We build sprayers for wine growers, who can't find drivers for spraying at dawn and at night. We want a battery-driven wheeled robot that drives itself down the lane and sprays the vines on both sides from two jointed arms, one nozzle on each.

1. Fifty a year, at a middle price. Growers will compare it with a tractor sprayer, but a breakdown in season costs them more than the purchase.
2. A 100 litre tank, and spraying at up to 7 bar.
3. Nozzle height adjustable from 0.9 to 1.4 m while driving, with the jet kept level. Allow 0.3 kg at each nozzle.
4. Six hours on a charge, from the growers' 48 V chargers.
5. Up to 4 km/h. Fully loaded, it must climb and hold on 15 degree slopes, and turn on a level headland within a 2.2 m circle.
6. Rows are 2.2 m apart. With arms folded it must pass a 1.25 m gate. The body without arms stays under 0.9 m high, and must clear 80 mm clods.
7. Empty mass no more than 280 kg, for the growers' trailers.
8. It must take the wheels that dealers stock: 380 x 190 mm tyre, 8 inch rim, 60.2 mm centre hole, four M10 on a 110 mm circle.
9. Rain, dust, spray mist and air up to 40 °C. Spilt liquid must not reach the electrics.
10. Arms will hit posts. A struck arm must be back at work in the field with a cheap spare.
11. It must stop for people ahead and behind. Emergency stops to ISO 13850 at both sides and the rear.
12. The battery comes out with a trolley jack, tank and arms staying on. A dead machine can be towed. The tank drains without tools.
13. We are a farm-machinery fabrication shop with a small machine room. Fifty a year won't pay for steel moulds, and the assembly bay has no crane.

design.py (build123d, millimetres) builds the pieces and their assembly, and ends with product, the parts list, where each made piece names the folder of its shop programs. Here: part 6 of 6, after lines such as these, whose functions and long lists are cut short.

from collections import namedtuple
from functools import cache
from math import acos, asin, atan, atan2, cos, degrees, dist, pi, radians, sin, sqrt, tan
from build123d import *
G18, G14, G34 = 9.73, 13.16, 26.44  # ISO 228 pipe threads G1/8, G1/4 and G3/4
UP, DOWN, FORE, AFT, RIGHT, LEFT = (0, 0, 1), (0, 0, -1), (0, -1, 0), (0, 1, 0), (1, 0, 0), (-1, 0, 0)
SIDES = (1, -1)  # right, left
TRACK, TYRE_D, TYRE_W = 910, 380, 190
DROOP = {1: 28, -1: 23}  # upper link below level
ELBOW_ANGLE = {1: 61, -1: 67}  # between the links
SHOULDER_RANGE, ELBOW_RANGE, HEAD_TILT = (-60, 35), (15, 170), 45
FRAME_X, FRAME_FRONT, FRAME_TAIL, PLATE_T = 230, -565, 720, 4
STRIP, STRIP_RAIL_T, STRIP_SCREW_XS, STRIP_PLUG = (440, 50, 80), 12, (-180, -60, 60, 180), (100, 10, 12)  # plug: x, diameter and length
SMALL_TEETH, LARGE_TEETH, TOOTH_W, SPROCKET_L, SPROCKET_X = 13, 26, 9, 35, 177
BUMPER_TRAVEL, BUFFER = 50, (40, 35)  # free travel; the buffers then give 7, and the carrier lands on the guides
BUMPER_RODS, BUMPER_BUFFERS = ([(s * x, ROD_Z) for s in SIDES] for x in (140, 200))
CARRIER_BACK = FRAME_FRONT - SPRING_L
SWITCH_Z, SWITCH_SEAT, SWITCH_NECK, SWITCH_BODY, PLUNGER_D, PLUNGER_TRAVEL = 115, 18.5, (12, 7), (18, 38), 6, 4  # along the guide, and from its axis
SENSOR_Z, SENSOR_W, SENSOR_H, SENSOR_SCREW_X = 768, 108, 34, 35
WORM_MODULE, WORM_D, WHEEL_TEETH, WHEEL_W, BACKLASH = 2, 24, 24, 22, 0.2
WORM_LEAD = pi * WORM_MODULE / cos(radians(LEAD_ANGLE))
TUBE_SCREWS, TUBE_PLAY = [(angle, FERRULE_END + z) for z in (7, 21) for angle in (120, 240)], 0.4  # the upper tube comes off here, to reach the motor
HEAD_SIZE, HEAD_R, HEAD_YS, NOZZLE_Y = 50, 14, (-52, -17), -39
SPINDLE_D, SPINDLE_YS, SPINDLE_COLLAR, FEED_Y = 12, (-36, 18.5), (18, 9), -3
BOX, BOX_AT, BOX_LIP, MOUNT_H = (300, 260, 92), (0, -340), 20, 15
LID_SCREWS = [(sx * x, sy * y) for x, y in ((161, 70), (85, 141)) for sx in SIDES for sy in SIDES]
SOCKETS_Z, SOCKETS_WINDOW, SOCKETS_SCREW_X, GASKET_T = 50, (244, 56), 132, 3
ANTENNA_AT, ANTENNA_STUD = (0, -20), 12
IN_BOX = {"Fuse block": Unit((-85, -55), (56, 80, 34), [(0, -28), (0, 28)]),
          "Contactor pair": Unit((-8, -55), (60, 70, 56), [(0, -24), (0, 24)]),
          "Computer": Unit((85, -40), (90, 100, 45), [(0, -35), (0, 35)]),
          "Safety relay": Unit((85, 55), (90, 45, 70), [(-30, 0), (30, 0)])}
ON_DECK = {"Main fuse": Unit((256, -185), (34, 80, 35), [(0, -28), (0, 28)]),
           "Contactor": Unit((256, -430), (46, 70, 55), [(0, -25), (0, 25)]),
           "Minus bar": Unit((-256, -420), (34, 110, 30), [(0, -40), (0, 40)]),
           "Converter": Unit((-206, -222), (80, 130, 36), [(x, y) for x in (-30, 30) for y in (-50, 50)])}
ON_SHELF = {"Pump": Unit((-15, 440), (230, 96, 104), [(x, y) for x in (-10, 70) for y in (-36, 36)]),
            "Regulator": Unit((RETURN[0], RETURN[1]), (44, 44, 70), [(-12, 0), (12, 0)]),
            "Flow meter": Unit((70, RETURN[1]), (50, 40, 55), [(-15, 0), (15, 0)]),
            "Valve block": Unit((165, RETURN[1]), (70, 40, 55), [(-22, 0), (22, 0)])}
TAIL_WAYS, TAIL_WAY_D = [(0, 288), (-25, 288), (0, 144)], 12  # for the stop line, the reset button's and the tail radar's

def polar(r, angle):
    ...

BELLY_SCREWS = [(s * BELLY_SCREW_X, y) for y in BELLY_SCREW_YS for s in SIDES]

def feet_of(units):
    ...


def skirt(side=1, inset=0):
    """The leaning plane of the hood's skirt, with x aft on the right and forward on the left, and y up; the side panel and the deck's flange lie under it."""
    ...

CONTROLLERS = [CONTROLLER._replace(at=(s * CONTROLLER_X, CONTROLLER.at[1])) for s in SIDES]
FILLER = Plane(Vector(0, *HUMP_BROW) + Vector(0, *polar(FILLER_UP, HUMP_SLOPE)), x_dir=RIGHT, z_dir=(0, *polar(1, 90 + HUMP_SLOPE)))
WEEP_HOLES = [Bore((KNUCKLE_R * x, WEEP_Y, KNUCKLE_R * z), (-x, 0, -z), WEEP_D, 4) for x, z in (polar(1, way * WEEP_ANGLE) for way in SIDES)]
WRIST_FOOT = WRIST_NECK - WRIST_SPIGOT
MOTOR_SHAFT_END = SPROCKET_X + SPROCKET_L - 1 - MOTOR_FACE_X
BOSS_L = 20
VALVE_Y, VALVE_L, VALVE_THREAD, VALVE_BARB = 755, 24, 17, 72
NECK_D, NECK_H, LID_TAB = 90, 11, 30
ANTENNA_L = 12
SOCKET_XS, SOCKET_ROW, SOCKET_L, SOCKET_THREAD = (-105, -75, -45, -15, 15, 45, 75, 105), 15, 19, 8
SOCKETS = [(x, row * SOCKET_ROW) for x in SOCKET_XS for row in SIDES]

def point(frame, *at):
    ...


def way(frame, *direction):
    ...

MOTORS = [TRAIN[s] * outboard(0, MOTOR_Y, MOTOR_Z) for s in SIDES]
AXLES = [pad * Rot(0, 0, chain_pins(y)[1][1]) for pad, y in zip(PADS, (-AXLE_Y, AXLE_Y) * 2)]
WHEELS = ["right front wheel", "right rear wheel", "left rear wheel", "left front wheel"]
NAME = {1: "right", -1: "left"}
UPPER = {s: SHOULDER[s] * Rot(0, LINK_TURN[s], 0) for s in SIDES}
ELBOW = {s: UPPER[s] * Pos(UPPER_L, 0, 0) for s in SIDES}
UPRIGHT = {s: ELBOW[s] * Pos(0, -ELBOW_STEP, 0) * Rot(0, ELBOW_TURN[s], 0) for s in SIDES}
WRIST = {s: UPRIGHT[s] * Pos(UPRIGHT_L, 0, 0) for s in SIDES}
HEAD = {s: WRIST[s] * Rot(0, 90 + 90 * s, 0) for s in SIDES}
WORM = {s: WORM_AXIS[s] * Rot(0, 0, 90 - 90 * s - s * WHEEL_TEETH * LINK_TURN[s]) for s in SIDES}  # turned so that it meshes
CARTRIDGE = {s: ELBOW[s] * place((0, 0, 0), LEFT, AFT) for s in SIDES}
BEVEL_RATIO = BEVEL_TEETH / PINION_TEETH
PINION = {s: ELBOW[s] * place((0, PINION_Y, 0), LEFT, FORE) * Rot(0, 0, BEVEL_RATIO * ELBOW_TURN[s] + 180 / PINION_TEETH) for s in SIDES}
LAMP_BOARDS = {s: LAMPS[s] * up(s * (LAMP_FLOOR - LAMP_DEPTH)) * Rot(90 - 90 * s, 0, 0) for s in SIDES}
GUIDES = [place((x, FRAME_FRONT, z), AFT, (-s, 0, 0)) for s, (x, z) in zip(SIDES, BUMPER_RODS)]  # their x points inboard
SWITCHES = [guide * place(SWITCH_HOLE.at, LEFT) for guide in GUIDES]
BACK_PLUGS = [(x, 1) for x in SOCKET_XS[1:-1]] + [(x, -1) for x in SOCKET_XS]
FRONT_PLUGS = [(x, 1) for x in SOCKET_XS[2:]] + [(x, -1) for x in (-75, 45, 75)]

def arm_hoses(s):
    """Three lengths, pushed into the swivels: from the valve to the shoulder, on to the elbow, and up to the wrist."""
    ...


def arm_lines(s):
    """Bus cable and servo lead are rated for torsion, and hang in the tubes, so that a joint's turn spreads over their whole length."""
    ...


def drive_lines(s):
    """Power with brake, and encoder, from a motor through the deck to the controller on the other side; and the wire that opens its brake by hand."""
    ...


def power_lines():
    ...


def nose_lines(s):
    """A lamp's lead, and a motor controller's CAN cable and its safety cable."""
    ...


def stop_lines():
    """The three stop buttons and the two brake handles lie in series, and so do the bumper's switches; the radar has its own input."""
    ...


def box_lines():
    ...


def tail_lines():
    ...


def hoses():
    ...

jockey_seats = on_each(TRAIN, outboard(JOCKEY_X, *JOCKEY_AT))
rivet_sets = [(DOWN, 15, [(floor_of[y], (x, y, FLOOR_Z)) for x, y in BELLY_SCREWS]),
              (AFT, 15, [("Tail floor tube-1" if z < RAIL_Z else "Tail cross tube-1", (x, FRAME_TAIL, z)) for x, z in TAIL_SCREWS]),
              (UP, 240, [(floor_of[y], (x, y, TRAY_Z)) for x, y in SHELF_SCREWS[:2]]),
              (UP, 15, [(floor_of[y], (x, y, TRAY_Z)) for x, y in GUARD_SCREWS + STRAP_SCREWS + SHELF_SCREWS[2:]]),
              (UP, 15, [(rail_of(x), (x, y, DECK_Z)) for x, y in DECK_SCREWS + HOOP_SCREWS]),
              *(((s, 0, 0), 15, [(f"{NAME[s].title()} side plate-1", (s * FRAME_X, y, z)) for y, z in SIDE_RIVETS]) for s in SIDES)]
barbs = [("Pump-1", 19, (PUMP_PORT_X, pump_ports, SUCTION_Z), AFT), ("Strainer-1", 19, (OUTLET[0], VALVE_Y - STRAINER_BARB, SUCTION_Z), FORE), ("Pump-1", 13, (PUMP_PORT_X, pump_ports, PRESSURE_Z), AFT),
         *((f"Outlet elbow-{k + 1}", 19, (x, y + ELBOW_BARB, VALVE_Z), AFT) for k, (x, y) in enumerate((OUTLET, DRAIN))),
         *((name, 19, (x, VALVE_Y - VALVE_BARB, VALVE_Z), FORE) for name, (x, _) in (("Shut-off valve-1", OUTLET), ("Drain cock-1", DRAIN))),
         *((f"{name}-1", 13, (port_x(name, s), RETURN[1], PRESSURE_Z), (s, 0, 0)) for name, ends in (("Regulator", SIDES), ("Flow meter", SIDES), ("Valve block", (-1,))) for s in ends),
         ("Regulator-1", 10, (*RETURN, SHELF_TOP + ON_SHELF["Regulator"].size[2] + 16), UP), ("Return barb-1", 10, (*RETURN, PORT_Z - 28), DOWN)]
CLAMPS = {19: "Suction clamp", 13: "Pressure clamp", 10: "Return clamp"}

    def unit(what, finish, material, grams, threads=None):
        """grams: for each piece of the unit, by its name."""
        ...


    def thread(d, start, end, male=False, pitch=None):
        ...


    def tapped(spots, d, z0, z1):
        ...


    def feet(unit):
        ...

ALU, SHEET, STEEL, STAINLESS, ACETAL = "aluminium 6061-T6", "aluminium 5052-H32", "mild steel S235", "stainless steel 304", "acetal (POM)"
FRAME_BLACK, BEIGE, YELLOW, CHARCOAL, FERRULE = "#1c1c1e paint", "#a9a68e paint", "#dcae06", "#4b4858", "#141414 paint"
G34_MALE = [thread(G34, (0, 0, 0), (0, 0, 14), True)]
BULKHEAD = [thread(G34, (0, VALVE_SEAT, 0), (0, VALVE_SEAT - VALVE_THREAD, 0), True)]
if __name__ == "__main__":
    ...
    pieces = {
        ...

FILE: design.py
        **unit("two DC contactors 24 V 40 A in series, with mirror contacts and suppressed 24 V coils", "grey plastic", "PA6 V0", {"Contactor pair": 380}, feet(IN_BOX["Contactor pair"])),
        **unit("puck antenna for two radios, IP67", "black plastic", "ASA", {"Antenna": 60}, [thread(ANTENNA_STUD, (0, 0, 0), (0, 0, -ANTENNA_L), True, 1)]),
        **unit("thin nut M12 x 1", "stainless steel", STAINLESS, {"Antenna nut": 4}, [thread(ANTENNA_STUD, (0, 0, 0), (0, 0, 4), pitch=1)]),
        **unit("keyed cable plug M12, IP67", "black plastic", "PA6", {"Plug": 15}, [thread(12, (0, 0, SOCKET_THREAD), (0, 0, 0), True, 1)]),
        **unit("navigation computer 24 V 25 W with Ethernet and radio", "#2b2b2b paint", ALU, {"Computer": 550}, feet(IN_BOX["Computer"])),
        **unit("configurable safety relay 24 V: eight two-channel inputs, speed monitor, monitored reset, feedback loop, and a receiver for a radio stop with enabling switch", "yellow plastic", "PA6 V0",
               {"Safety relay": 320}, feet(IN_BOX["Safety relay"])),
        **unit("connector panel with sixteen keyed M12 sockets, IP67", "black plastic", "PA6-GF30 V0", {"Socket panel": 390},
               tapped([(s * SOCKETS_SCREW_X, 0) for s in SIDES], 5, 0, 9) + [thread(12, (x, y, SOCKET_L), (x, y, SOCKET_L - SOCKET_THREAD), pitch=1) for x, y in SOCKETS]),
        **unit("sensor head 24 V 8 W: stereo camera, RTK satellite receiver and attitude unit", "#c4c6c8 plastic", "ASA", {"Sensor head": 320}, tapped([(s * SENSOR_SCREW_X, 0) for s in SIDES], 5, 0, 10)),
        **unit("rubber mount 20 x 15, M6 both ends", "black rubber", "rubber NR", {"Rubber mount": 14}, tapped([(0, 0)], 6, 0, 7) + tapped([(0, 0)], 6, MOUNT_H, MOUNT_H - 7)),
        **unit("rubber buffer 40 x 35, M8", "black rubber", "rubber NR", {"Buffer": 65}, tapped([(0, 0)], 8, 0, 10)),
        **unit("slit nylon bush 6 x 7 x 5", "white plastic", "PA6", {"Cable bush": 0.1}),
        **unit("nylon bush 7 x 8 x 5", "white plastic", "PA6", {"Hose bush": 0.1}),
        **unit("grommet 6 for a hole of 12", "black rubber", "rubber EPDM", {"Tail grommet": 1}),
        **unit("rubber sleeve 35 x 1, 36 long", "#141414 rubber", "rubber EPDM", {"Boot": 5}),
        **unit("blind grommet for a hole of 22", "#a9a68e rubber", "rubber EPDM", {"Knuckle plug": 4}),
        **unit("rubber plug for a hole of 3", "#a9a68e rubber", "rubber EPDM", {"Weep plug": 0.1}),
        **unit("grommet 30 for a hole of 36", "black rubber", "rubber EPDM", {"Grommet": 4}),

        # Each male pipe thread comes with a seal in its shoulder, which isn't drawn
        **unit("diaphragm pump 24 V 150 W, 7 bar, 8 L/min", "black plastic", "PP", {"Pump": 3000}, feet(ON_SHELF["Pump"])),
        **unit("pressure regulator 2 to 7 bar with return and a long stem", "#c9a400 plastic", "PP", {"Regulator": 220}, feet(ON_SHELF["Regulator"])),
        **unit("flow meter with pressure sensor, 24 V", "black plastic", "PP", {"Flow meter": 180}, feet(ON_SHELF["Flow meter"])),
        **unit("block of two solenoid valves 24 V 8 W, shut without power, with push-in outlets for 6 mm tube", "black plastic", "PP", {"Valve block": 480}, feet(ON_SHELF["Valve block"])),
        **unit("spin-weld boss G3/4", YELLOW + " plastic", "HDPE", {"Tank boss": 18}, [thread(G34, (0, 0, -BOSS_L), (0, 0, -4))]),
        **unit("hose elbow G3/4 with a barb of 19", "black plastic", "PP", {"Outlet elbow": 25}, G34_MALE),
        **unit("angle ball valve G3/4 for a bulkhead, with a barb of 19", "black plastic", "PP", {"Shut-off valve": 130}, [*BULKHEAD, thread(G34, (0, 0, -VALVE_L), (0, 0, -VALVE_L - 14), True)]),
        **unit("angle drain cock G3/4 for a bulkhead, with a barb of 19, a spout and a latching lever", "black plastic", "PP", {"Drain cock": 130}, BULKHEAD),
        **unit("bulkhead nut G3/4", "black plastic", "PP", {"Valve nut": 3}, [thread(G34, (0, 0, 0), (0, 0, 6))]),
        **unit("rotary push-in elbow for 6 mm tube, 10 bar, FKM seals", "stainless steel", "stainless steel 316", {"Hose swivel": 14}),
        **unit("suction strainer G3/4, 50 mesh", "black plastic", "PP", {"Strainer": 150}, [thread(G34, (0, 0, 0), (0, 0, -20))]),
        **unit("hose barb G3/4", "black plastic", "PP", {"Return barb": 15}, G34_MALE),
        **unit("hydrostatic level sensor 24 V, G3/4", "stainless steel", "stainless steel 316", {"Level sensor": 140}, G34_MALE),
        **unit("spin-weld filler neck 90 with basket", "#2c2f36 plastic", "HDPE", {"Filler neck": 70}, [thread(NECK_D, (0, 0, 3), (0, 0, NECK_H), True, 3)]),
        **unit("vented tank cap 90 with gasket", "#2c2f36 plastic", "PP", {"Filler cap": 85}, [thread(NECK_D, (0, 0, 3.5), (0, 0, NECK_H), pitch=3)]),
        **unit("push-in fitting G1/8 for 6 mm tube", "stainless steel", "stainless steel 316", {"Hose fitting": 12}, [thread(G18, (0, 0, 0), (0, 0, -7), True)]),
        **unit("hand-tight plug G1/4 with its seal", "#bdb6b0 plastic", "PP", {"Flushing plug": 11}, [thread(G14, (0, 0, 0), (0, 0, -13), True)]),
        **unit("hollow-cone nozzle G1/4 with ceramic tip and anti-drip ball valve, 35 degrees, 0.8 L/min at 3 bar", "#6f7068 plastic", ACETAL, {"Nozzle": 5}, [thread(G14, (0, 0, 0), (0, 0, -9), True)]),
    }
    pieces["Drive motor shaft"]["threads"] = tapped([(0, 0)], 10, MOTOR_SHAFT_END, MOTOR_SHAFT_END - 20)
    pieces["Post nut"] = pieces["Brake handle nut"] = pieces["Stop button nut"]

    # ======== What moves as one, what joins, and in what order it goes together

    def some(name, count, block=0):
        """The names of a run of copies: the first count of them, or a later block of as many."""
        return [f"{name}-{block * count + k + 1}" for k in range(count)]

    def one(name, block=0):
        return f"{name}-{block + 1}"

    def named(block, *names):
        return [copy for name in names for copy in (some(*name, block) if isinstance(name, tuple) else [one(name, block)])]

    def put(what, toward=None, travel=60, **more):
        return {"put": [what] if isinstance(what, str) else list(what), **({"from": list(toward), "travel": travel} if toward else {}), **more}

    def both_rings(name, block=0):
        return named(block, f"{name} bearing outer", f"{name} bearing inner")

    bodies, joins, joints, couples, drives, stops, order = {"chassis": []}, [], [], [], [], [], []

    def join(how, piece, *others):
        joins.extend([piece, other, how] for other in others)

    def bench(name, *steps):
        order.append({"group": name, "steps": list(steps)})

    def hinge(name, on, at, axis, limits=None):
        joints.append({"name": name, "type": "hinge", "on": on, "moves": name, "at": list(at), "axis": list(axis), **({"range": list(limits)} if limits else {})})

    def bearing(name, block, seat, shaft):
        outer, inner = both_rings(name, block)
        join("press", outer, seat)
        join("press", inner, shaft)

    # The frame: MIG welded in a jig, then powder coated
    floor_tubes, cross_tubes = ["Floor tube-1", "Tail floor tube-1"], [*some("Cross tube", 2), "Tail cross tube-1"]
    for k, s in enumerate(SIDES):
        join("weld", f"{NAME[s].title()} side plate-1", *floor_tubes, "Front plate-1", one("Rail", k), *some("Axle pad", 2, k))
        join("weld", one("Rail", k), *cross_tubes)
        join("weld", one("Hoop post", k), one("Hoop foot", k), "Hoop bar-1")
    for k, tube in enumerate(some("Tray tube", 2)):
        join("weld", tube, "Battery tray-1", one("Tray lug", k), one("Tray lug", k + 2))
    join("weld", "Head plate-1", "Hoop bar-1")
    order += [put("Right side plate-1"), put(floor_tubes, LEFT), put("Left side plate-1", LEFT), put(some("Rail", 2), UP), put(cross_tubes, UP), put("Front plate-1", FORE, 120),
              put(some("Axle pad", 2), RIGHT, 20), put(some("Axle pad", 2, 1), LEFT, 20)]
    tray_steps = [put("Battery tray-1"), put(some("Tray tube", 2), DOWN, 20), put(some("Tray lug", 2), RIGHT, 20), put(some("Tray lug", 2, 1), LEFT, 20)]
    rivet_nuts = iter(some("Rivet nut", sum(len(seats) for *_, seats in rivet_sets)))
    for toward, travel, seats in rivet_sets:
        batch = {next(rivet_nuts): host for host, _ in seats}
        joins += [[copy, host, "crimp"] for copy, host in batch.items()]  # set with a pulling tool, after coating
        for steps, in_tray in ((order, False), (tray_steps, True)):
            if own := [copy for copy, host in batch.items() if host.startswith("Tray") == in_tray]:
                steps.append(put(own, toward, travel))
    order += [put(some("Buffer", 2), FORE, 20), put(some("Buffer screw", 2), AFT, 15)]

    # Axles
    for k, (wheel, axle) in enumerate(zip(WHEELS, AXLES)):
        out, inward, radial = way(axle, *UP), way(axle, *DOWN), way(axle, *RIGHT)
        bodies[wheel] = named(k, "Axle", ("Axle sleeve", 2), ("Axle bearing inner", 2), "Sprocket key", "Hub key", "Axle sprocket", "End washer", "End bolt", "Hub", "Hub washer", "Hub nut",
                              ("Wheel stud", 4), ("Wheel nut", 4), "Rim", "Tyre")
        hinge(wheel, "chassis", point(axle, 0, 0, TRACK / 2), RIGHT)
        for seat in (2 * k, 2 * k + 1):
            bearing("Axle", seat, one("Axle housing", k), one("Axle", k))
        join("press", one("Axle seal", k), one("Axle housing", k))
        bench(f"axle {k + 1}", put(one("Axle housing", k)), put(both_rings("Axle", 2 * k), inward, 20), put(one("Axle", k), out, 210), put(both_rings("Axle", 2 * k + 1), out, 115),
              put(one("Axle seal", k), out, 100), put(one("Axle sleeve", 2 * k + 1), out, 100), put(one("Axle sleeve", 2 * k), inward), put(named(k, "Sprocket key", "Hub key"), radial, 10))
        bench(f"hub {k + 1}", put(one("Hub", k)), put(some("Wheel stud", 4, k), inward, 35))
        order += [put(f"@axle {k + 1}", out, 70), put(some("Housing screw", 6, k), out, 25), put(one("Axle sprocket", k), inward, 40), put(one("End washer", k), inward, 20), put(one("End bolt", k), inward, 25),
                  put(f"@hub {k + 1}", out, 85), put(one("Hub washer", k), out, 40), put(one("Hub nut", k), out, 35)]

    # The bumper. Its guides' screws are tightened last, with the rods in them
    inserts, switches, rod_washers, rod_bolts = some("Insert", 4), [f"{NAME[s]} bumper switch" for s in SIDES], some("End washer", 2, 4), some("End bolt", 2, 3)
    join("press", "Bumper-1", *inserts)  # the knurled inserts stand in the mould, and the wall grows round them
    bodies["bumper"] = [*named(0, "Bumper", "Bumper carrier", ("Bumper bolt", 4), ("Bumper washer", 4), ("Bumper rod", 2), ("Rod screw", 2)), *inserts, *rod_washers, *rod_bolts]
    bodies.update({name: [one("Switch plunger", k)] for k, name in enumerate(switches)})
    joints += [{"name": name, "type": "slide", "on": "chassis", "moves": name, "at": list(frame.position), "axis": way(frame, *axis), "range": [0, travel]}
               for name, frame, axis, travel in (("bumper", GUIDES[0], UP, BUMPER_TRAVEL), *((name, frame, DOWN, PLUNGER_TRAVEL) for name, frame in zip(switches, SWITCHES)))]
    stops += [{"joint": "bumper", "at": 0, "between": [rod_washers[0], "Bumper guide-1"]}, {"joint": "bumper", "at": BUMPER_TRAVEL, "between": ["Bumper carrier-1", "Buffer-1"]}]
    for k in range(2):
        join("press", one("Bumper guide", k), *some("Guide bush", 2, k))
        bench(f"guide {k + 1}", put(one("Bumper guide", k)), put(one("Guide bush", 2 * k), FORE, 50), put(one("Guide bush", 2 * k + 1), AFT, 45))
        order += [put(f"@guide {k + 1}", FORE, 135), put(some("Guide screw", 4, k), AFT, 20)]
    bench("bumper shell", put("Bumper-1"), put(inserts, AFT, 20))
    bench("bumper", put("Bumper carrier-1"), put(some("Bumper rod", 2), AFT, 10), put(some("Rod screw", 2), FORE, 30), put("@bumper shell", FORE, 20), put(some("Bumper washer", 4), AFT, 10),
          put(some("Bumper bolt", 4), AFT, 25))
    order += [put(some("Bumper spring", 2), FORE, 35), put("@bumper", FORE, 220), put(rod_washers, AFT, 10), put(rod_bolts, AFT, 25),
              *(put(named(k, "Bumper switch", "Switch plunger"), way(frame, *DOWN), 20) for k, frame in enumerate(SWITCHES))]

    # Motors and chains
    for k, (s, frame) in enumerate(zip(SIDES, MOTORS)):
        motor, jockey, out = f"{NAME[s]} motor", f"{NAME[s]} jockey", way(frame, *UP)
        bodies[jockey] = [one("Jockey sprocket", k)]
        hinge(jockey, "chassis", jockey_seats[k].position, RIGHT)
        bodies[motor] = [*named(k, "Drive motor shaft", "Motor sprocket"), *named(k + 4, "End washer", "End bolt")]
        hinge(motor, "chassis", point(frame, 0, 0, SPROCKET_X), RIGHT)
        couples += [{"follows": motor, "drive": WHEELS[2 * k], "between": [one("Motor sprocket", k), one("Axle sprocket", 2 * k)], "belt": one("Short chain", k)},
                    {"follows": WHEELS[2 * k + 1], "drive": motor, "between": [one("Axle sprocket", 2 * k + 1), one("Motor sprocket", k)], "belt": one("Long chain", k)},
                    {"follows": jockey, "drive": motor, "between": [one("Jockey sprocket", k), one("Motor sprocket", k)], "belt": one("Long chain", k), "crossed": True}]
        drives.append({"joint": WHEELS[2 * k], "by": named(k, "Drive motor", "Drive motor shaft"), "rated": 180, "peak": 250, "speed": 400, "brake": True})
        bench(f"{motor} plate", put(one("Motor plate", k)), put(some("Motor post", 3, k), out, 10), put(some("Post screw", 3, k), way(frame, *DOWN), 30))
        bench(motor, put(named(k, "Drive motor", "Drive motor shaft")), put(f"@{motor} plate", out, 70), put(some("Gearbox screw", 4, k), out, 25), put(one("Motor sprocket", k), out, 40),
              put(one("End washer", k + 4), out, 10), put(one("End bolt", k + 4), out, 25))
        bench(jockey, put(one("Jockey pin", k)), put(named(k, "Jockey bearing", "Jockey sprocket"), out, 35), put(one("Jockey spacer", k), out, 15))
        # Each chain is laid round its sprockets open, and closed with a connecting link
        order += [put("@" + motor, DOWN, 220), put("@" + jockey, DOWN, 210), put([*some("Slot washer", 3, k), one("End washer", 6 + k)], out, 10),
                  put([*some("Motor bolt", 3, k), one("Jockey bolt", k)], out, 40), put(one("Short chain", k), in_place="wound"), put(one("Long chain", k), in_place="wound")]

    # Battery, plumbing and electrics
    power = [*some("Motor controller", 2), *(one(name) for name in ON_DECK)]
    for name in dict.fromkeys(name for name, *_ in barbs):
        own = [(one(CLAMPS[d], [other[1] for other in barbs[:k]].count(d)), toward) for k, (host, d, _, toward) in enumerate(barbs) if host == name]
        join("clamp", name, *(copy for copy, _ in own))
        bench(name.lower(), put(name), *(put(copy, toward, 12) for copy, toward in own), *[put("@strainer-1", DOWN, 20)] * (name == "Shut-off valve-1"))
    bench("plumbing", put("Pump shelf-1"), *(put(f"@{name.lower()}-1", UP, 110) for name in ON_SHELF), put(some("Plumbing screw", len(feet_of(ON_SHELF.values()))), DOWN, 15))
    for k in range(2):
        join("glue", one("Battery strap", k), one("Battery pad", k), *some("Side pad", 2, k + 1))  # self-adhesive
        bench(f"strap {k + 1}", put(one("Battery strap", k)), put(one("Battery pad", k), DOWN, 210), put(some("Side pad", 2, k + 1), AFT, 35))
    join("glue", "Battery tray-1", *some("Side pad", 2))
    bench("battery", *tray_steps, put(some("Side pad", 2), UP, 40), put("Battery-1", UP, 45), put("@strap 1", UP, 230), put("@strap 2", UP, 230), put(some("Strap screw", 4), UP, 15),
          put(some("Chain guard", 2), UP, 20), put(some("Guard screw", 4), UP, 15))
    order += [put("@plumbing", path=[[0, 0, 4], [0, 360, 0]]), put(some("Shelf screw", 2), UP, 240), put(some("Shelf screw", 2, 1), path=[[0, 0, 20], [0, 60, 0]])]
    join("weld", "Control box-1", "Box rim-1")
    join("press", "Box rim-1", *some("Box nut", len(LID_SCREWS)))
    join("press", "Control box-1", *some("Standoff", 4))
    join("press", "Front deck-1", *some("Deck nut", 10))
    join("snap", "Front deck-1", *some("Grommet", 2))
    bench("control box", put("Control box-1"), put("Box rim-1", UP, 10), put(some("Box nut", len(LID_SCREWS)), DOWN, 10), put(some("Standoff", 4), DOWN, 15), put("Socket panel-1", AFT, 15), put("Socket panel-2", FORE, 15),
          put(some("Socket screw", 2), FORE, 15), put(some("Socket screw", 2, 1), AFT, 15), put("Power socket-1", LEFT, 15), put("Power socket nut-1", RIGHT, 15),
          put([one(name) for name in IN_BOX], UP, 100), put(some("Box unit screw", len(feet_of(IN_BOX.values()))), DOWN, 15),
          put("Control board-1", UP, 90), put(some("Board screw", 4), UP, 12))
    bench("lid", put("Box lid-1"), put("Antenna-1", UP, 15), put("Antenna nut-1", DOWN, 12))
    plugs = some("Plug", len(BACK_PLUGS + FRONT_PLUGS))
    bench("front deck", put("Front deck-1"), put(some("Deck nut", 6), DOWN, 10), *(put(some("Deck nut", 2, 3 + k), -skirt(s).z_dir, 10) for k, s in enumerate(SIDES)), put(some("Grommet", 2), UP, 10),
          put("Radar-1", DOWN, 50), put(some("Radar screw", 2), UP, 15),
          put(power, UP, 20), put(some("Power screw", len(feet_of([*CONTROLLERS, *ON_DECK.values()]))), DOWN, 15), put(some("Rubber mount", 4), UP, 20), put(some("Mount screw", 4), DOWN, 15), put("@control box", UP, 20),
          put(some("Mount screw", 4, 1), UP, 15), put("Box gasket-1", UP, 10), put(some("Lid spacer", len(LID_SCREWS)), UP, 10), put("@lid", UP, 15), put(some("Lid screw", len(LID_SCREWS)), UP, 15),
          put(plugs[:len(BACK_PLUGS)], AFT, 12), put(plugs[len(BACK_PLUGS):], FORE, 12), put("Power plug-1", LEFT, 15))
    order += [put("@front deck", UP), put(some("Deck screw", 4), UP, 15), put("Battery cover-1", UP, 40), put(some("Cover screw", 2), UP, 15)]

    # Arms
    for k, s in enumerate(SIDES):
        side = NAME[s]
        upper, upright, head, worm, pinion = (f"{side} {name}" for name in ("upper link", "upright", "head", "worm", "pinion"))
        gearcase, cover, cowl, wrist = (f"{side.title()} {name}-1" for name in ("gearcase", "case cover", "cowl", "wrist"))
        pins, stop_pins, at = some("Tube pin", 4, k), some("Stop pin", 3, k), lambda name: one(name, k)
        along, back, rise, sink = way(UPPER[s], *RIGHT), way(UPPER[s], *LEFT), way(UPRIGHT[s], *RIGHT), way(UPRIGHT[s], *LEFT)
        in_knuckle = ("Knuckle", "Knuckle pin", ("Shaft screw", 4), "Knuckle plug", "Hose swivel")
        bodies[upper] = [*named(2 * k, *in_knuckle), pins[0], *stop_pins[:2],
                         *named(k, "Shoulder shaft", ("Shoulder bearing inner", 2), "Worm wheel", "Shoulder key", ("Shoulder spacer", 2), "Shoulder circlip", "Encoder ring", "Break-back fork", ("Pivot pin", 2),
                                ("Shear pin", 2), "Boot", "Upper ferrule", "Upper tube", "Pinion cartridge", "Cartridge pin", ("Cartridge screw", 4), "Flanged bush", "Plain bush", "Motor disc", ("Disc screw", 2), "Elbow motor",
                                ("Elbow motor screw", 4), "Elbow housing", "Weep plug", "Elbow cap", ("Cap screw", 2), "Cap O-ring", ("Tube screw", len(TUBE_SCREWS)), "Cable bush", "Hose bush",
                                ("Elbow bearing outer", 2), "Elbow seal")]
        bodies[upright] = [*named(2 * k + 1, *in_knuckle), *pins[1:], stop_pins[2], wrist,
                           *named(k, "Elbow shaft", ("Elbow bearing inner", 2), "Bevel wheel", "Elbow key", "Elbow spacer", "Elbow circlip", "Upright ferrule", "Upright tube", "Collar",
                                  "Sleeve", ("Sleeve screw", 2), "Hose fitting", "Flushing plug", "Head servo", "Servo O-ring", ("Servo screw", 2))]
        bodies[head] = named(k, "Spindle", "Spindle screw", ("Spindle O-ring", 2), "Head O-ring", "Head servo shaft", "Nozzle head", "Head screw", "Nozzle")
        bodies[worm] = named(k, "Worm", "Worm shaft", "Worm pin", "Worm top bearing inner", "Worm foot bearing inner", "Shoulder motor shaft")
        bodies[pinion] = named(k, "Bevel pinion", "Elbow motor shaft")
        for name, on, moves, frame, limits in ((f"{side} shoulder", "chassis", upper, UPPER, [a - DROOP[s] for a in SHOULDER_RANGE]),
                                               (f"{side} elbow", upper, upright, UPRIGHT, [a - ELBOW_ANGLE[s] for a in ELBOW_RANGE]), (f"{side} nozzle", upright, head, WRIST, [-HEAD_TILT, HEAD_TILT])):
            joints.append({"name": name, "type": "hinge", "on": on, "moves": moves, "at": list(frame[s].position), "axis": [0, s, 0], "range": limits})
        stops += [{"joint": joint["name"], "at": end, "between": pair} for joint, pair in zip(joints[-3:], ([stop_pins[0], gearcase], [stop_pins[2], at("Elbow housing")])) for end in joint["range"]]
        hinge(worm, "chassis", WORM[s].position, UP)
        hinge(pinion, upper, PINION[s].position, back)
        couples += [{"follows": worm, "drive": f"{side} shoulder", "ratio": -WHEEL_TEETH, "between": [at("Worm"), at("Worm wheel")]},
                    {"follows": pinion, "drive": f"{side} elbow", "ratio": s * BEVEL_RATIO, "between": [at("Bevel pinion"), at("Bevel wheel")]}]
        # The shoulder's motor gives 60 N m through 1200:1; the throated bronze wheel then sees 490 MPa, and 380 at the rated 35.
        # The elbow's motor gives 10 N m through the bevel pair, and its clutch slips at 15, before the gearhead is overloaded.
        drives += [{"joint": f"{side} shoulder", "by": named(k, "Shoulder motor", "Shoulder motor shaft"), "rated": 35, "peak": 60, "speed": 15},
                   {"joint": f"{side} elbow", "by": named(k, "Elbow motor", "Elbow motor shaft"), "rated": 10, "peak": 15, "speed": 20, "brake": True},
                   {"joint": f"{side} nozzle", "by": named(k, "Head servo", "Head servo shaft"), "rated": 1.5, "peak": 2.5, "speed": 60}]
        for seat, housing in enumerate((gearcase, cover), 2 * k):
            bearing("Shoulder", seat, housing, at("Shoulder shaft"))
            bearing("Elbow", seat, at("Elbow housing"), at("Elbow shaft"))
        for name in ("Worm top", "Worm foot"):
            bearing(name, k, gearcase, at("Worm shaft"))
        for first, second in (("Elbow seal", "Elbow housing"), ("Flanged bush", "Pinion cartridge"), ("Plain bush", "Pinion cartridge"), ("Cartridge pin", "Elbow housing"), ("Weep plug", "Elbow housing"),
                              ("Cable bush", "Motor disc"), ("Hose bush", "Motor disc"), ("Worm pin", "Worm shaft"), ("Boot", "Break-back fork")):
            join("press", at(first), at(second))
        join("glue", at("Encoder ring"), at("Shoulder shaft"))  # retaining compound
        join("glue", at("Collar"), at("Upright tube"), at("Sleeve"))  # epoxy, and pinned
        join("press", at("Collar"), *pins[2:])
        join("press", gearcase, at("Shoulder seal"), at("Case dowel"), at("Worm cap"))
        join("press", at("Break-back fork"), *named(k, ("Pivot pin", 2), ("Shear pin", 2)))
        join("press", at("Upper ferrule"), *some("Shear pin", 2, k))
        for block, root, spigot, tube, shaft, toward, own_stops in ((2 * k, "Break-back fork", "Upper ferrule", "Upper tube", "Shoulder shaft", along, stop_pins[:2]),
                                                                    (2 * k + 1, "Upright ferrule", "Upright ferrule", "Upright tube", "Elbow shaft", rise, stop_pins[2:])):
            knuckle, pin, plug, swivel = named(block, "Knuckle", "Knuckle pin", "Knuckle plug", "Hose swivel")
            join("glue", at(root), knuckle)  # epoxy, and pinned
            join("glue", at(spigot), at(tube))
            join("press", knuckle, pin, plug, *own_stops)
            join("press", plug, swivel)
            join("press", at(spigot), pins[block % 2])
            bench(f"swivel {block + 1}", put(plug), put(swivel, AFT, 10))
            bench(f"knuckle {block + 1}", put(knuckle), put(at(root), toward, 25), put(pin, AFT, 15), put(at(shaft), AFT, 15), put(some("Shaft screw", 4, block), AFT, 15), put(own_stops, AFT, 15))
        bench(f"{side} worm", put(at("Worm shaft")), put(at("Worm"), UP, 50), put(at("Worm pin"), way(WORM[s], *RIGHT), 22))
        bench(f"{side} elbow motor", put(named(k, "Elbow motor", "Elbow motor shaft")), put(at("Motor disc"), along, 20), put(named(k, "Cable bush", "Hose bush"), along, 10), put(some("Elbow motor screw", 4, k), along, 10))
        bench(f"{side} cartridge", put(at("Pinion cartridge")), put(at("Flanged bush"), along, 15), put(at("Plain bush"), back, 25), put(at("Bevel pinion"), along, 75),
              put(f"@{side} elbow motor", back, 15), put(some("Disc screw", 2, k), back, 15))
        bench(f"{side} servo", put(named(k, "Head servo", "Head servo shaft")), put(at("Spindle"), FORE, 12), put(at("Spindle screw"), way(HEAD[s], *DOWN), 10), put(some("Spindle O-ring", 2, k), FORE, 45),
              put(at("Head O-ring"), FORE, 10))
        bench(f"{side} wrist", put(wrist), put(at("Hose fitting"), sink, 12), put(at("Flushing plug"), way(WRIST[s], 0, 0, s), 18), put(at("Servo O-ring"), AFT, 5), put(f"@{side} servo", AFT), put(some("Servo screw", 2, k), FORE, 40),
              put(at("Nozzle head"), FORE, 25), put(at("Head screw"), way(HEAD[s], *DOWN), 22), put(at("Nozzle"), way(HEAD[s], *UP), 12))
        bench(f"{side} elbow cap", put(at("Elbow cap")), put(at("Cap O-ring"), FORE, 8))
        # A tube anvil through the rib backs the front bearing's inner ring while the shaft goes in. The rear bearing follows under a sleeve on both rings, with housing and knuckle both backed
        bench(f"{side} elbow", put(at("Elbow housing")), put(both_rings("Elbow", 2 * k), FORE, 25), put(at("Elbow seal"), FORE, 15), put(f"@knuckle {2 * k + 2}", FORE, 80), put(both_rings("Elbow", 2 * k + 1), AFT, 65),
              put(at("Elbow spacer"), AFT, 55), put(at("Elbow key"), path=[[4 * v for v in rise], [0, 55, 0]]), put(at("Bevel wheel"), AFT, 55), put(at("Elbow circlip"), in_place="opened"), put(at("Cartridge pin"), back, 12),
              put(f"@{side} cartridge", back, 30), put(some("Cartridge screw", 4, k), back, 20),
              put(at("Weep plug"), way(ELBOW[s], *(-v for v in WEEP_HOLES[k].along)), 6), put(f"@{side} elbow cap", AFT, 10), put(some("Cap screw", 2, k), AFT, 15), put(at("Upper tube"), back, 225),
              *(put(screw, way(CARTRIDGE[s], *polar(1, angle), 0), 10) for screw, (angle, _) in zip(some("Tube screw", len(TUBE_SCREWS), k), TUBE_SCREWS)),
              put(at("Upright tube"), rise, 35), put(pins[1], AFT, 10), put(at("Collar"), rise, 35), put(at("Sleeve"), rise, 35), put(pins[2:], AFT, 10), put(f"@{side} wrist", rise, 40),
              *(put(screw, way(WRIST[s], 0, 0, e), 12) for screw, e in zip(some("Sleeve screw", 2, k), SIDES)))
        # The circlips are sprung open with pliers, and the cover goes on with flange sealant
        bench(f"{side} cover", put(cover), put(both_rings("Shoulder", 2 * k + 1), FORE, 15))
        bench(f"{side} shoulder motor", put(named(k, "Shoulder motor", "Shoulder motor shaft")), put(at("Motor flange"), UP, 25), put(some("Gearhead screw", 4, k), UP, 15))
        # An anvil through the gearcase's top backs the top bearing's inner ring while the worm and its foot bearing go in; the cap then shuts the hole
        bench(f"{side} arm", put(gearcase), put(both_rings("Worm top", k), DOWN, 70), put(both_rings("Shoulder", 2 * k), AFT), put(at("Shoulder seal"), FORE, 15), put(f"@knuckle {2 * k + 1}", FORE, 92),
              put(one("Shoulder spacer", 2 * k), AFT, 65), put(at("Shoulder key"), path=[[4 * v for v in along], [0, 65, 0]]), put(at("Worm wheel"), AFT, 65), put(one("Shoulder spacer", 2 * k + 1), AFT, 45),
              put(f"@{side} cover", AFT, 40), put(at("Shoulder circlip"), in_place="opened"), put(at("Case dowel"), AFT, 15),
              put(f"@{side} worm", DOWN, 70, lead=WORM_LEAD, at=list(WORM[s].position)), put(both_rings("Worm foot", k), DOWN, 15), put(at("Worm shim"), DOWN, 10), put(at("Worm ring"), DOWN, 10),
              put(f"@{side} shoulder motor", DOWN, 25), put(some("Flange screw", 4, k), DOWN, 18), put(at("Worm cap"), UP, 10), put(at("Upper ferrule"), along, 35),
              *(put([pivot, shear], way(UPPER[s], 0, 0, e), 12) for pivot, shear, e in zip(some("Pivot pin", 2, k), some("Shear pin", 2, k), SIDES)), put(at("Boot"), along, 70),
              put(f"@{side} elbow", along, 35), put(pins[0], AFT, 10), *(put(f"@swivel {2 * k + n}", FORE, 35) for n in (1, 2)))
        bench(f"{side} cowl", put(cowl), put(at("Stop button"), (s, 0, 0), 30), put(at("Stop button nut"), path=[[-s * 55, 0, 0], [0, -80, 0]]))
    bench("hoop", put("Hoop bar-1"), put("Hoop post-1", RIGHT, 20), put("Hoop post-2", LEFT, 20), put(some("Hoop foot", 2), DOWN, 20), put("Head plate-1", FORE, 20))
    order += [put("@hoop", UP), put(some("Hoop screw", 8), UP, 15)]
    for k, s in enumerate(SIDES):
        order += [put(f"@{NAME[s]} arm", FORE, 22), put(some("Gearcase screw", 3, k), AFT, 25), put(named(k, "Encoder", "Encoder ring"), AFT, 15), put(some("Encoder screw", 2, k), AFT, 20),
                  put(f"@{NAME[s]} cowl", AFT, 20), put(some("Cowl screw", 2, k), AFT, 90)]

    # Tank and mast. The bosses and the neck are spin welded
    tank_pads = some("Side pad", 10)[6:]
    join("weld", "Tank-1", *some("Tank boss", 4), "Filler neck-1")
    join("press", "Tank-1", *some("Insert", 4, 1))
    join("press", "Tank cradle-1", *some("Cradle stud", 4))
    join("glue", "Tank cradle-1", *tank_pads)
    join("glue", "Mast-1", "Mast foot-1")
    join("press", "Mast foot-1", "Mast pin-1")
    join("press", "Sensor base-1", "Sensor pin-1")
    bench("tank", put("Tank-1"), put(some("Insert", 4, 1), DOWN, 20), put(some("Tank boss", 4), DOWN, 10), put("Filler neck-1", FILLER.z_dir, 85), put("Filler cap-1", FILLER.z_dir, 15))
    bench("sensor", put("Sensor base-1"), put("Sensor head-1", UP, 20), put(some("Sensor screw", 2), DOWN, 35))
    bench("stop post", put("Stop post-1"), put(["Stop button-3", "Reset button-1", "Beacon-1"], UP, 30), put(["Stop button nut-3", *some("Post nut", 2)], DOWN, 30))
    bench("cradle", put("Tank cradle-1"), put(some("Cradle stud", 4), FORE, 15), put(tank_pads, UP, 35), put("Mast foot-1", UP, 20), put(some("Mast screw", 4), DOWN, 15), put("Mast-1", UP, 40), put("Mast pin-1", FORE, 10),
          put("@tank", UP, 450), put(some("Tank washer", 4), DOWN, 10), put(some("Tank bolt", 4), DOWN, 25), put("Level sensor-1", DOWN, 20), *(put("@" + name, DOWN, 20) for name in ("return barb-1", "outlet elbow-1", "outlet elbow-2")),
          put("@sensor", UP, 25), put("Sensor pin-1", FORE, 15), put("Sensor set screw-1", AFT, 10), put("@stop post", AFT, 20), put(some("Stop post nut", 4), AFT, 35))
    order.append(put("@cradle", UP, 180))
    for k, s in enumerate(SIDES):
        order += [put(some("Cradle shim", 3, k), path=[[0, 0, -18.5], [s * 20, 0, 0]]), put(some("Cradle screw", 3, k), (s, 0, 0), 15)]

    # Covers and wheels
    for k, s in enumerate(SIDES):
        out, housing = skirt(s).z_dir, f"{NAME[s].title()} lamp housing-1"
        join("press", one("Side panel", k), *some("Panel nut", 3, k))
        join("glue", "Fascia-1", housing, one("Lamp lens", k))  # a polyurethane bead seals the lamp and its lead; it is cut to open the lamp
        bench(f"{NAME[s]} panel", put(one("Side panel", k)), put(some("Panel nut", 3, k), -out, 10), put(("Isolator-1", "Charging socket-1")[k], out), put(one("Port nut", k), -out))
        bench(f"{NAME[s]} lamp", put(housing), put(one("Lamp board", k), way(LAMP_BOARDS[s], *UP), 20), put(some("Lamp board screw", 2, k), way(LAMP_BOARDS[s], *UP), 20))
        order += [put(f"@{NAME[s]} panel", out), put(some("Panel screw", 2, k), out, 15)]
    join("glue", "Fascia-1", "Badge-1")
    bench("fascia", put("Fascia-1"), put("Badge-1", FORE, 15), *(put(what, way(LAMP_BOARDS[s], *DOWN), 25) for k, s in enumerate(SIDES) for what in (one("Lamp lens", k), f"@{NAME[s]} lamp")))
    join("snap", "Tail panel-1", *some("Tail grommet", len(TAIL_WAYS)))
    bench("tail", put("Tail panel-1"), put(some("Tail grommet", len(TAIL_WAYS)), AFT, 10), put(some("Brake handle", 2), AFT, 50), put(some("Brake handle nut", 2), FORE, 50), put("@shut-off valve-1", AFT, 50), put("@drain cock-1", AFT, 50),
          put(some("Valve nut", 2), FORE, 50))
    bench("tail guard", put("Tail guard-1"), put(["Strip rail-1", "Safety strip-1"], AFT, 15), put(some("Strip screw", len(STRIP_SCREW_XS)), FORE, 15), put("Radar-2", UP, 50),
          put(some("Radar screw", 2, 1), path=[[0, 0, -15], [-40, 0, 0], [0, -60, 0]]))
    order += [put("@fascia", FORE, 200), put(some("Fascia screw", 4), UP, 20), put("Hood-1", FORE, 760), *(put(some("Hood screw", 3, k), skirt(s).z_dir, 15) for k, s in enumerate(SIDES)),
              put("@tail", AFT), put(some("Tail screw", 4), AFT, 15), put("@tail guard", AFT, 200), *(put(some("Tail guard screw", 3, k), (s, 0, 0), 20) for k, s in enumerate(SIDES))]
    order += [put("@battery", DOWN, 240), *(put(some("Tray bolt", 4, k), (s, 0, 0), 20) for k, s in enumerate(SIDES)), put(some("Battery plug", 2), path=[[12, 0, 0], [0, 0, -120]]),
              put("Belly plate-1", DOWN, 20), put(some("Belly screw", len(BELLY_SCREWS)), DOWN, 15)]
    for k, axle in enumerate(AXLES):
        order += [put(named(k, "Rim", "Tyre"), way(axle, *UP), 120), put(some("Wheel nut", 4, k), way(axle, *UP), 20)]

    def arms(shoulder, elbow, nozzle, sides=SIDES):
        return {f"{NAME[s]} {joint}": value for s in sides for joint, value in (("shoulder", shoulder - DROOP[s]), ("elbow", elbow - ELBOW_ANGLE[s]), ("nozzle", nozzle))}

    product = {
        "name": "Vineyard spraying robot",
        "yearly": 50,
        "pieces": pieces,
        "bodies": bodies,
        "joins": joins,
        "joints": joints,
        "couples": couples,
        "drives": drives,
        "stops": stops,
        "followers": [{"joint": name, "between": [one("Switch plunger", k), one("Bumper rod", k)], "toward": -1} for k, name in enumerate(switches)],

        "springs": [{"copy": one("Bumper spring", k), "from": ["chassis", [x, FRAME_FRONT, z]], "to": ["bumper", [x, CARRIER_BACK, z]]} for k, (x, z) in enumerate(BUMPER_RODS)],
        "tools": [{"on": one("Nozzle", k), "at": point(HEAD[s], 0, NOZZLE_Y, HEAD_SIZE / 2 + 9), "payload_kg": 0.3} for k, s in enumerate(SIDES)],
        "rolls": {"along": list(FORE), "wheels": [[wheel, one("Tyre", k)] for k, wheel in enumerate(WHEELS)]},
        # 48 V, battery, its two plugs, 125 A fuse, isolator: 25 mm2 cores to the contactor, and on to both motor controllers (60 A each at peak). The charging socket hangs on the 30 A branch fuse and the minus bar.
        #   Each controller: one cable for its motor's phases and brake, one for Hall sensors and encoder, CAN from the control board, and a safety cable: both torque-off channels, its speed, and the brake's supply.
        # 24 V, 22.5 A with all loads on, from the converter on the deck, which is fed through the 25 A fuse ahead of the contactor and gives 30 A at most. 6 mm2 cores and the M23 connector lead to the fuse block's first bus:
        #   computer with the sensor head on its Ethernet (1.4 A, fuse 3), safety relay with both radars, beacon and the pair's coils (1.1 A, fuse 2), and the control board's logic (0.3 A, fuse 2).
        # 24 V behind the contactor pair, on the second bus: the board's switches for the main contactor's coil, pump (which it ramps up), valves and lamps (7.4 A, fuse 10); the two wheel brakes (2.3 A, fuse 3);
        #   with CAN, each shoulder motor (3 A, fuse 4, 0.75 mm2) and each arm's bus cable (2 A, fuse 3, 0.34 mm2) to the elbow motor and its brake, and on to the head servo.
        # 5 V, 1 A, from the board: the shoulder encoders. Flow meter and level sensor go to the board's inputs. Both radios share the antenna on the lid, under the plastic hood.
        # The three stop buttons, a pulled brake handle, the bumper's switches, the tail's strip, a radar's stop field and the radio stop each open the safety relay. Whatever the software does, it takes the torque off
        #   both controllers and drops the contactor pair, and with it the brakes' supply, the main contactor, the pump, the valves and the arms; the worms hold. The mirror contacts of all three contactors lie in its feedback loop.
        # The relay closes again only on the reset button, after beacon and sounder have warned for 3 s; the beacon then flashes while the robot is live.
        # The radars' fields are corridors between the vines, 1.6 m wide while the arms are out and 1.2 m when they are folded, to pass a gate of 1.25 m: the front one slows the robot to 0.3 m/s at 2.5 m and stops it at 1 m, twice the way to a stop from full speed.
        #   At a row's end and in reverse the relay holds the speed to 0.3 m/s, and switches both radars to a stop field of 0.3 m.
        #   With the radio's enabling switch held, it mutes one end's radar and bumper, so that the robot can be driven away from what stopped it, at 0.3 m/s.
        "cables": [*power_lines(), *box_lines(), *stop_lines(), *tail_lines(), *hoses(), *(line for s in SIDES for line in (*drive_lines(s), *nose_lines(s), *arm_hoses(s), *arm_lines(s)))],
        "order": order,
        "show": [{"move": {"roll": 300}, "light": True, "seconds": 1},
                 {"move": {"roll": 700, **arms(-25, 120, -20)}, "seconds": 2},
                 {"move": {"roll": 1100, **arms(30, 100, 20, (1,)), **arms(-45, 150, 25, (-1,))}, "seconds": 2},
                 {"move": {"roll": 1500, **arms(DROOP[1], ELBOW_ANGLE[1], 0, (1,)), **arms(DROOP[-1], ELBOW_ANGLE[-1], 0, (-1,))}, "seconds": 2}],
        "carries": [{"on": ["Tank cradle-1"], "newtons": 1000}],
        "spec": {"grams": 220000, "volts": 48, "run_hours": 6,
                 "flows": [{"of": "water", "bar": 7, "in": point(WRIST[s], WRIST_FOOT - 10, FEED_Y, 0), "out": point(HEAD[s], 0, NOZZLE_Y, HEAD_SIZE / 2 + 8.5), "bore": 1} for s in SIDES]},
    }
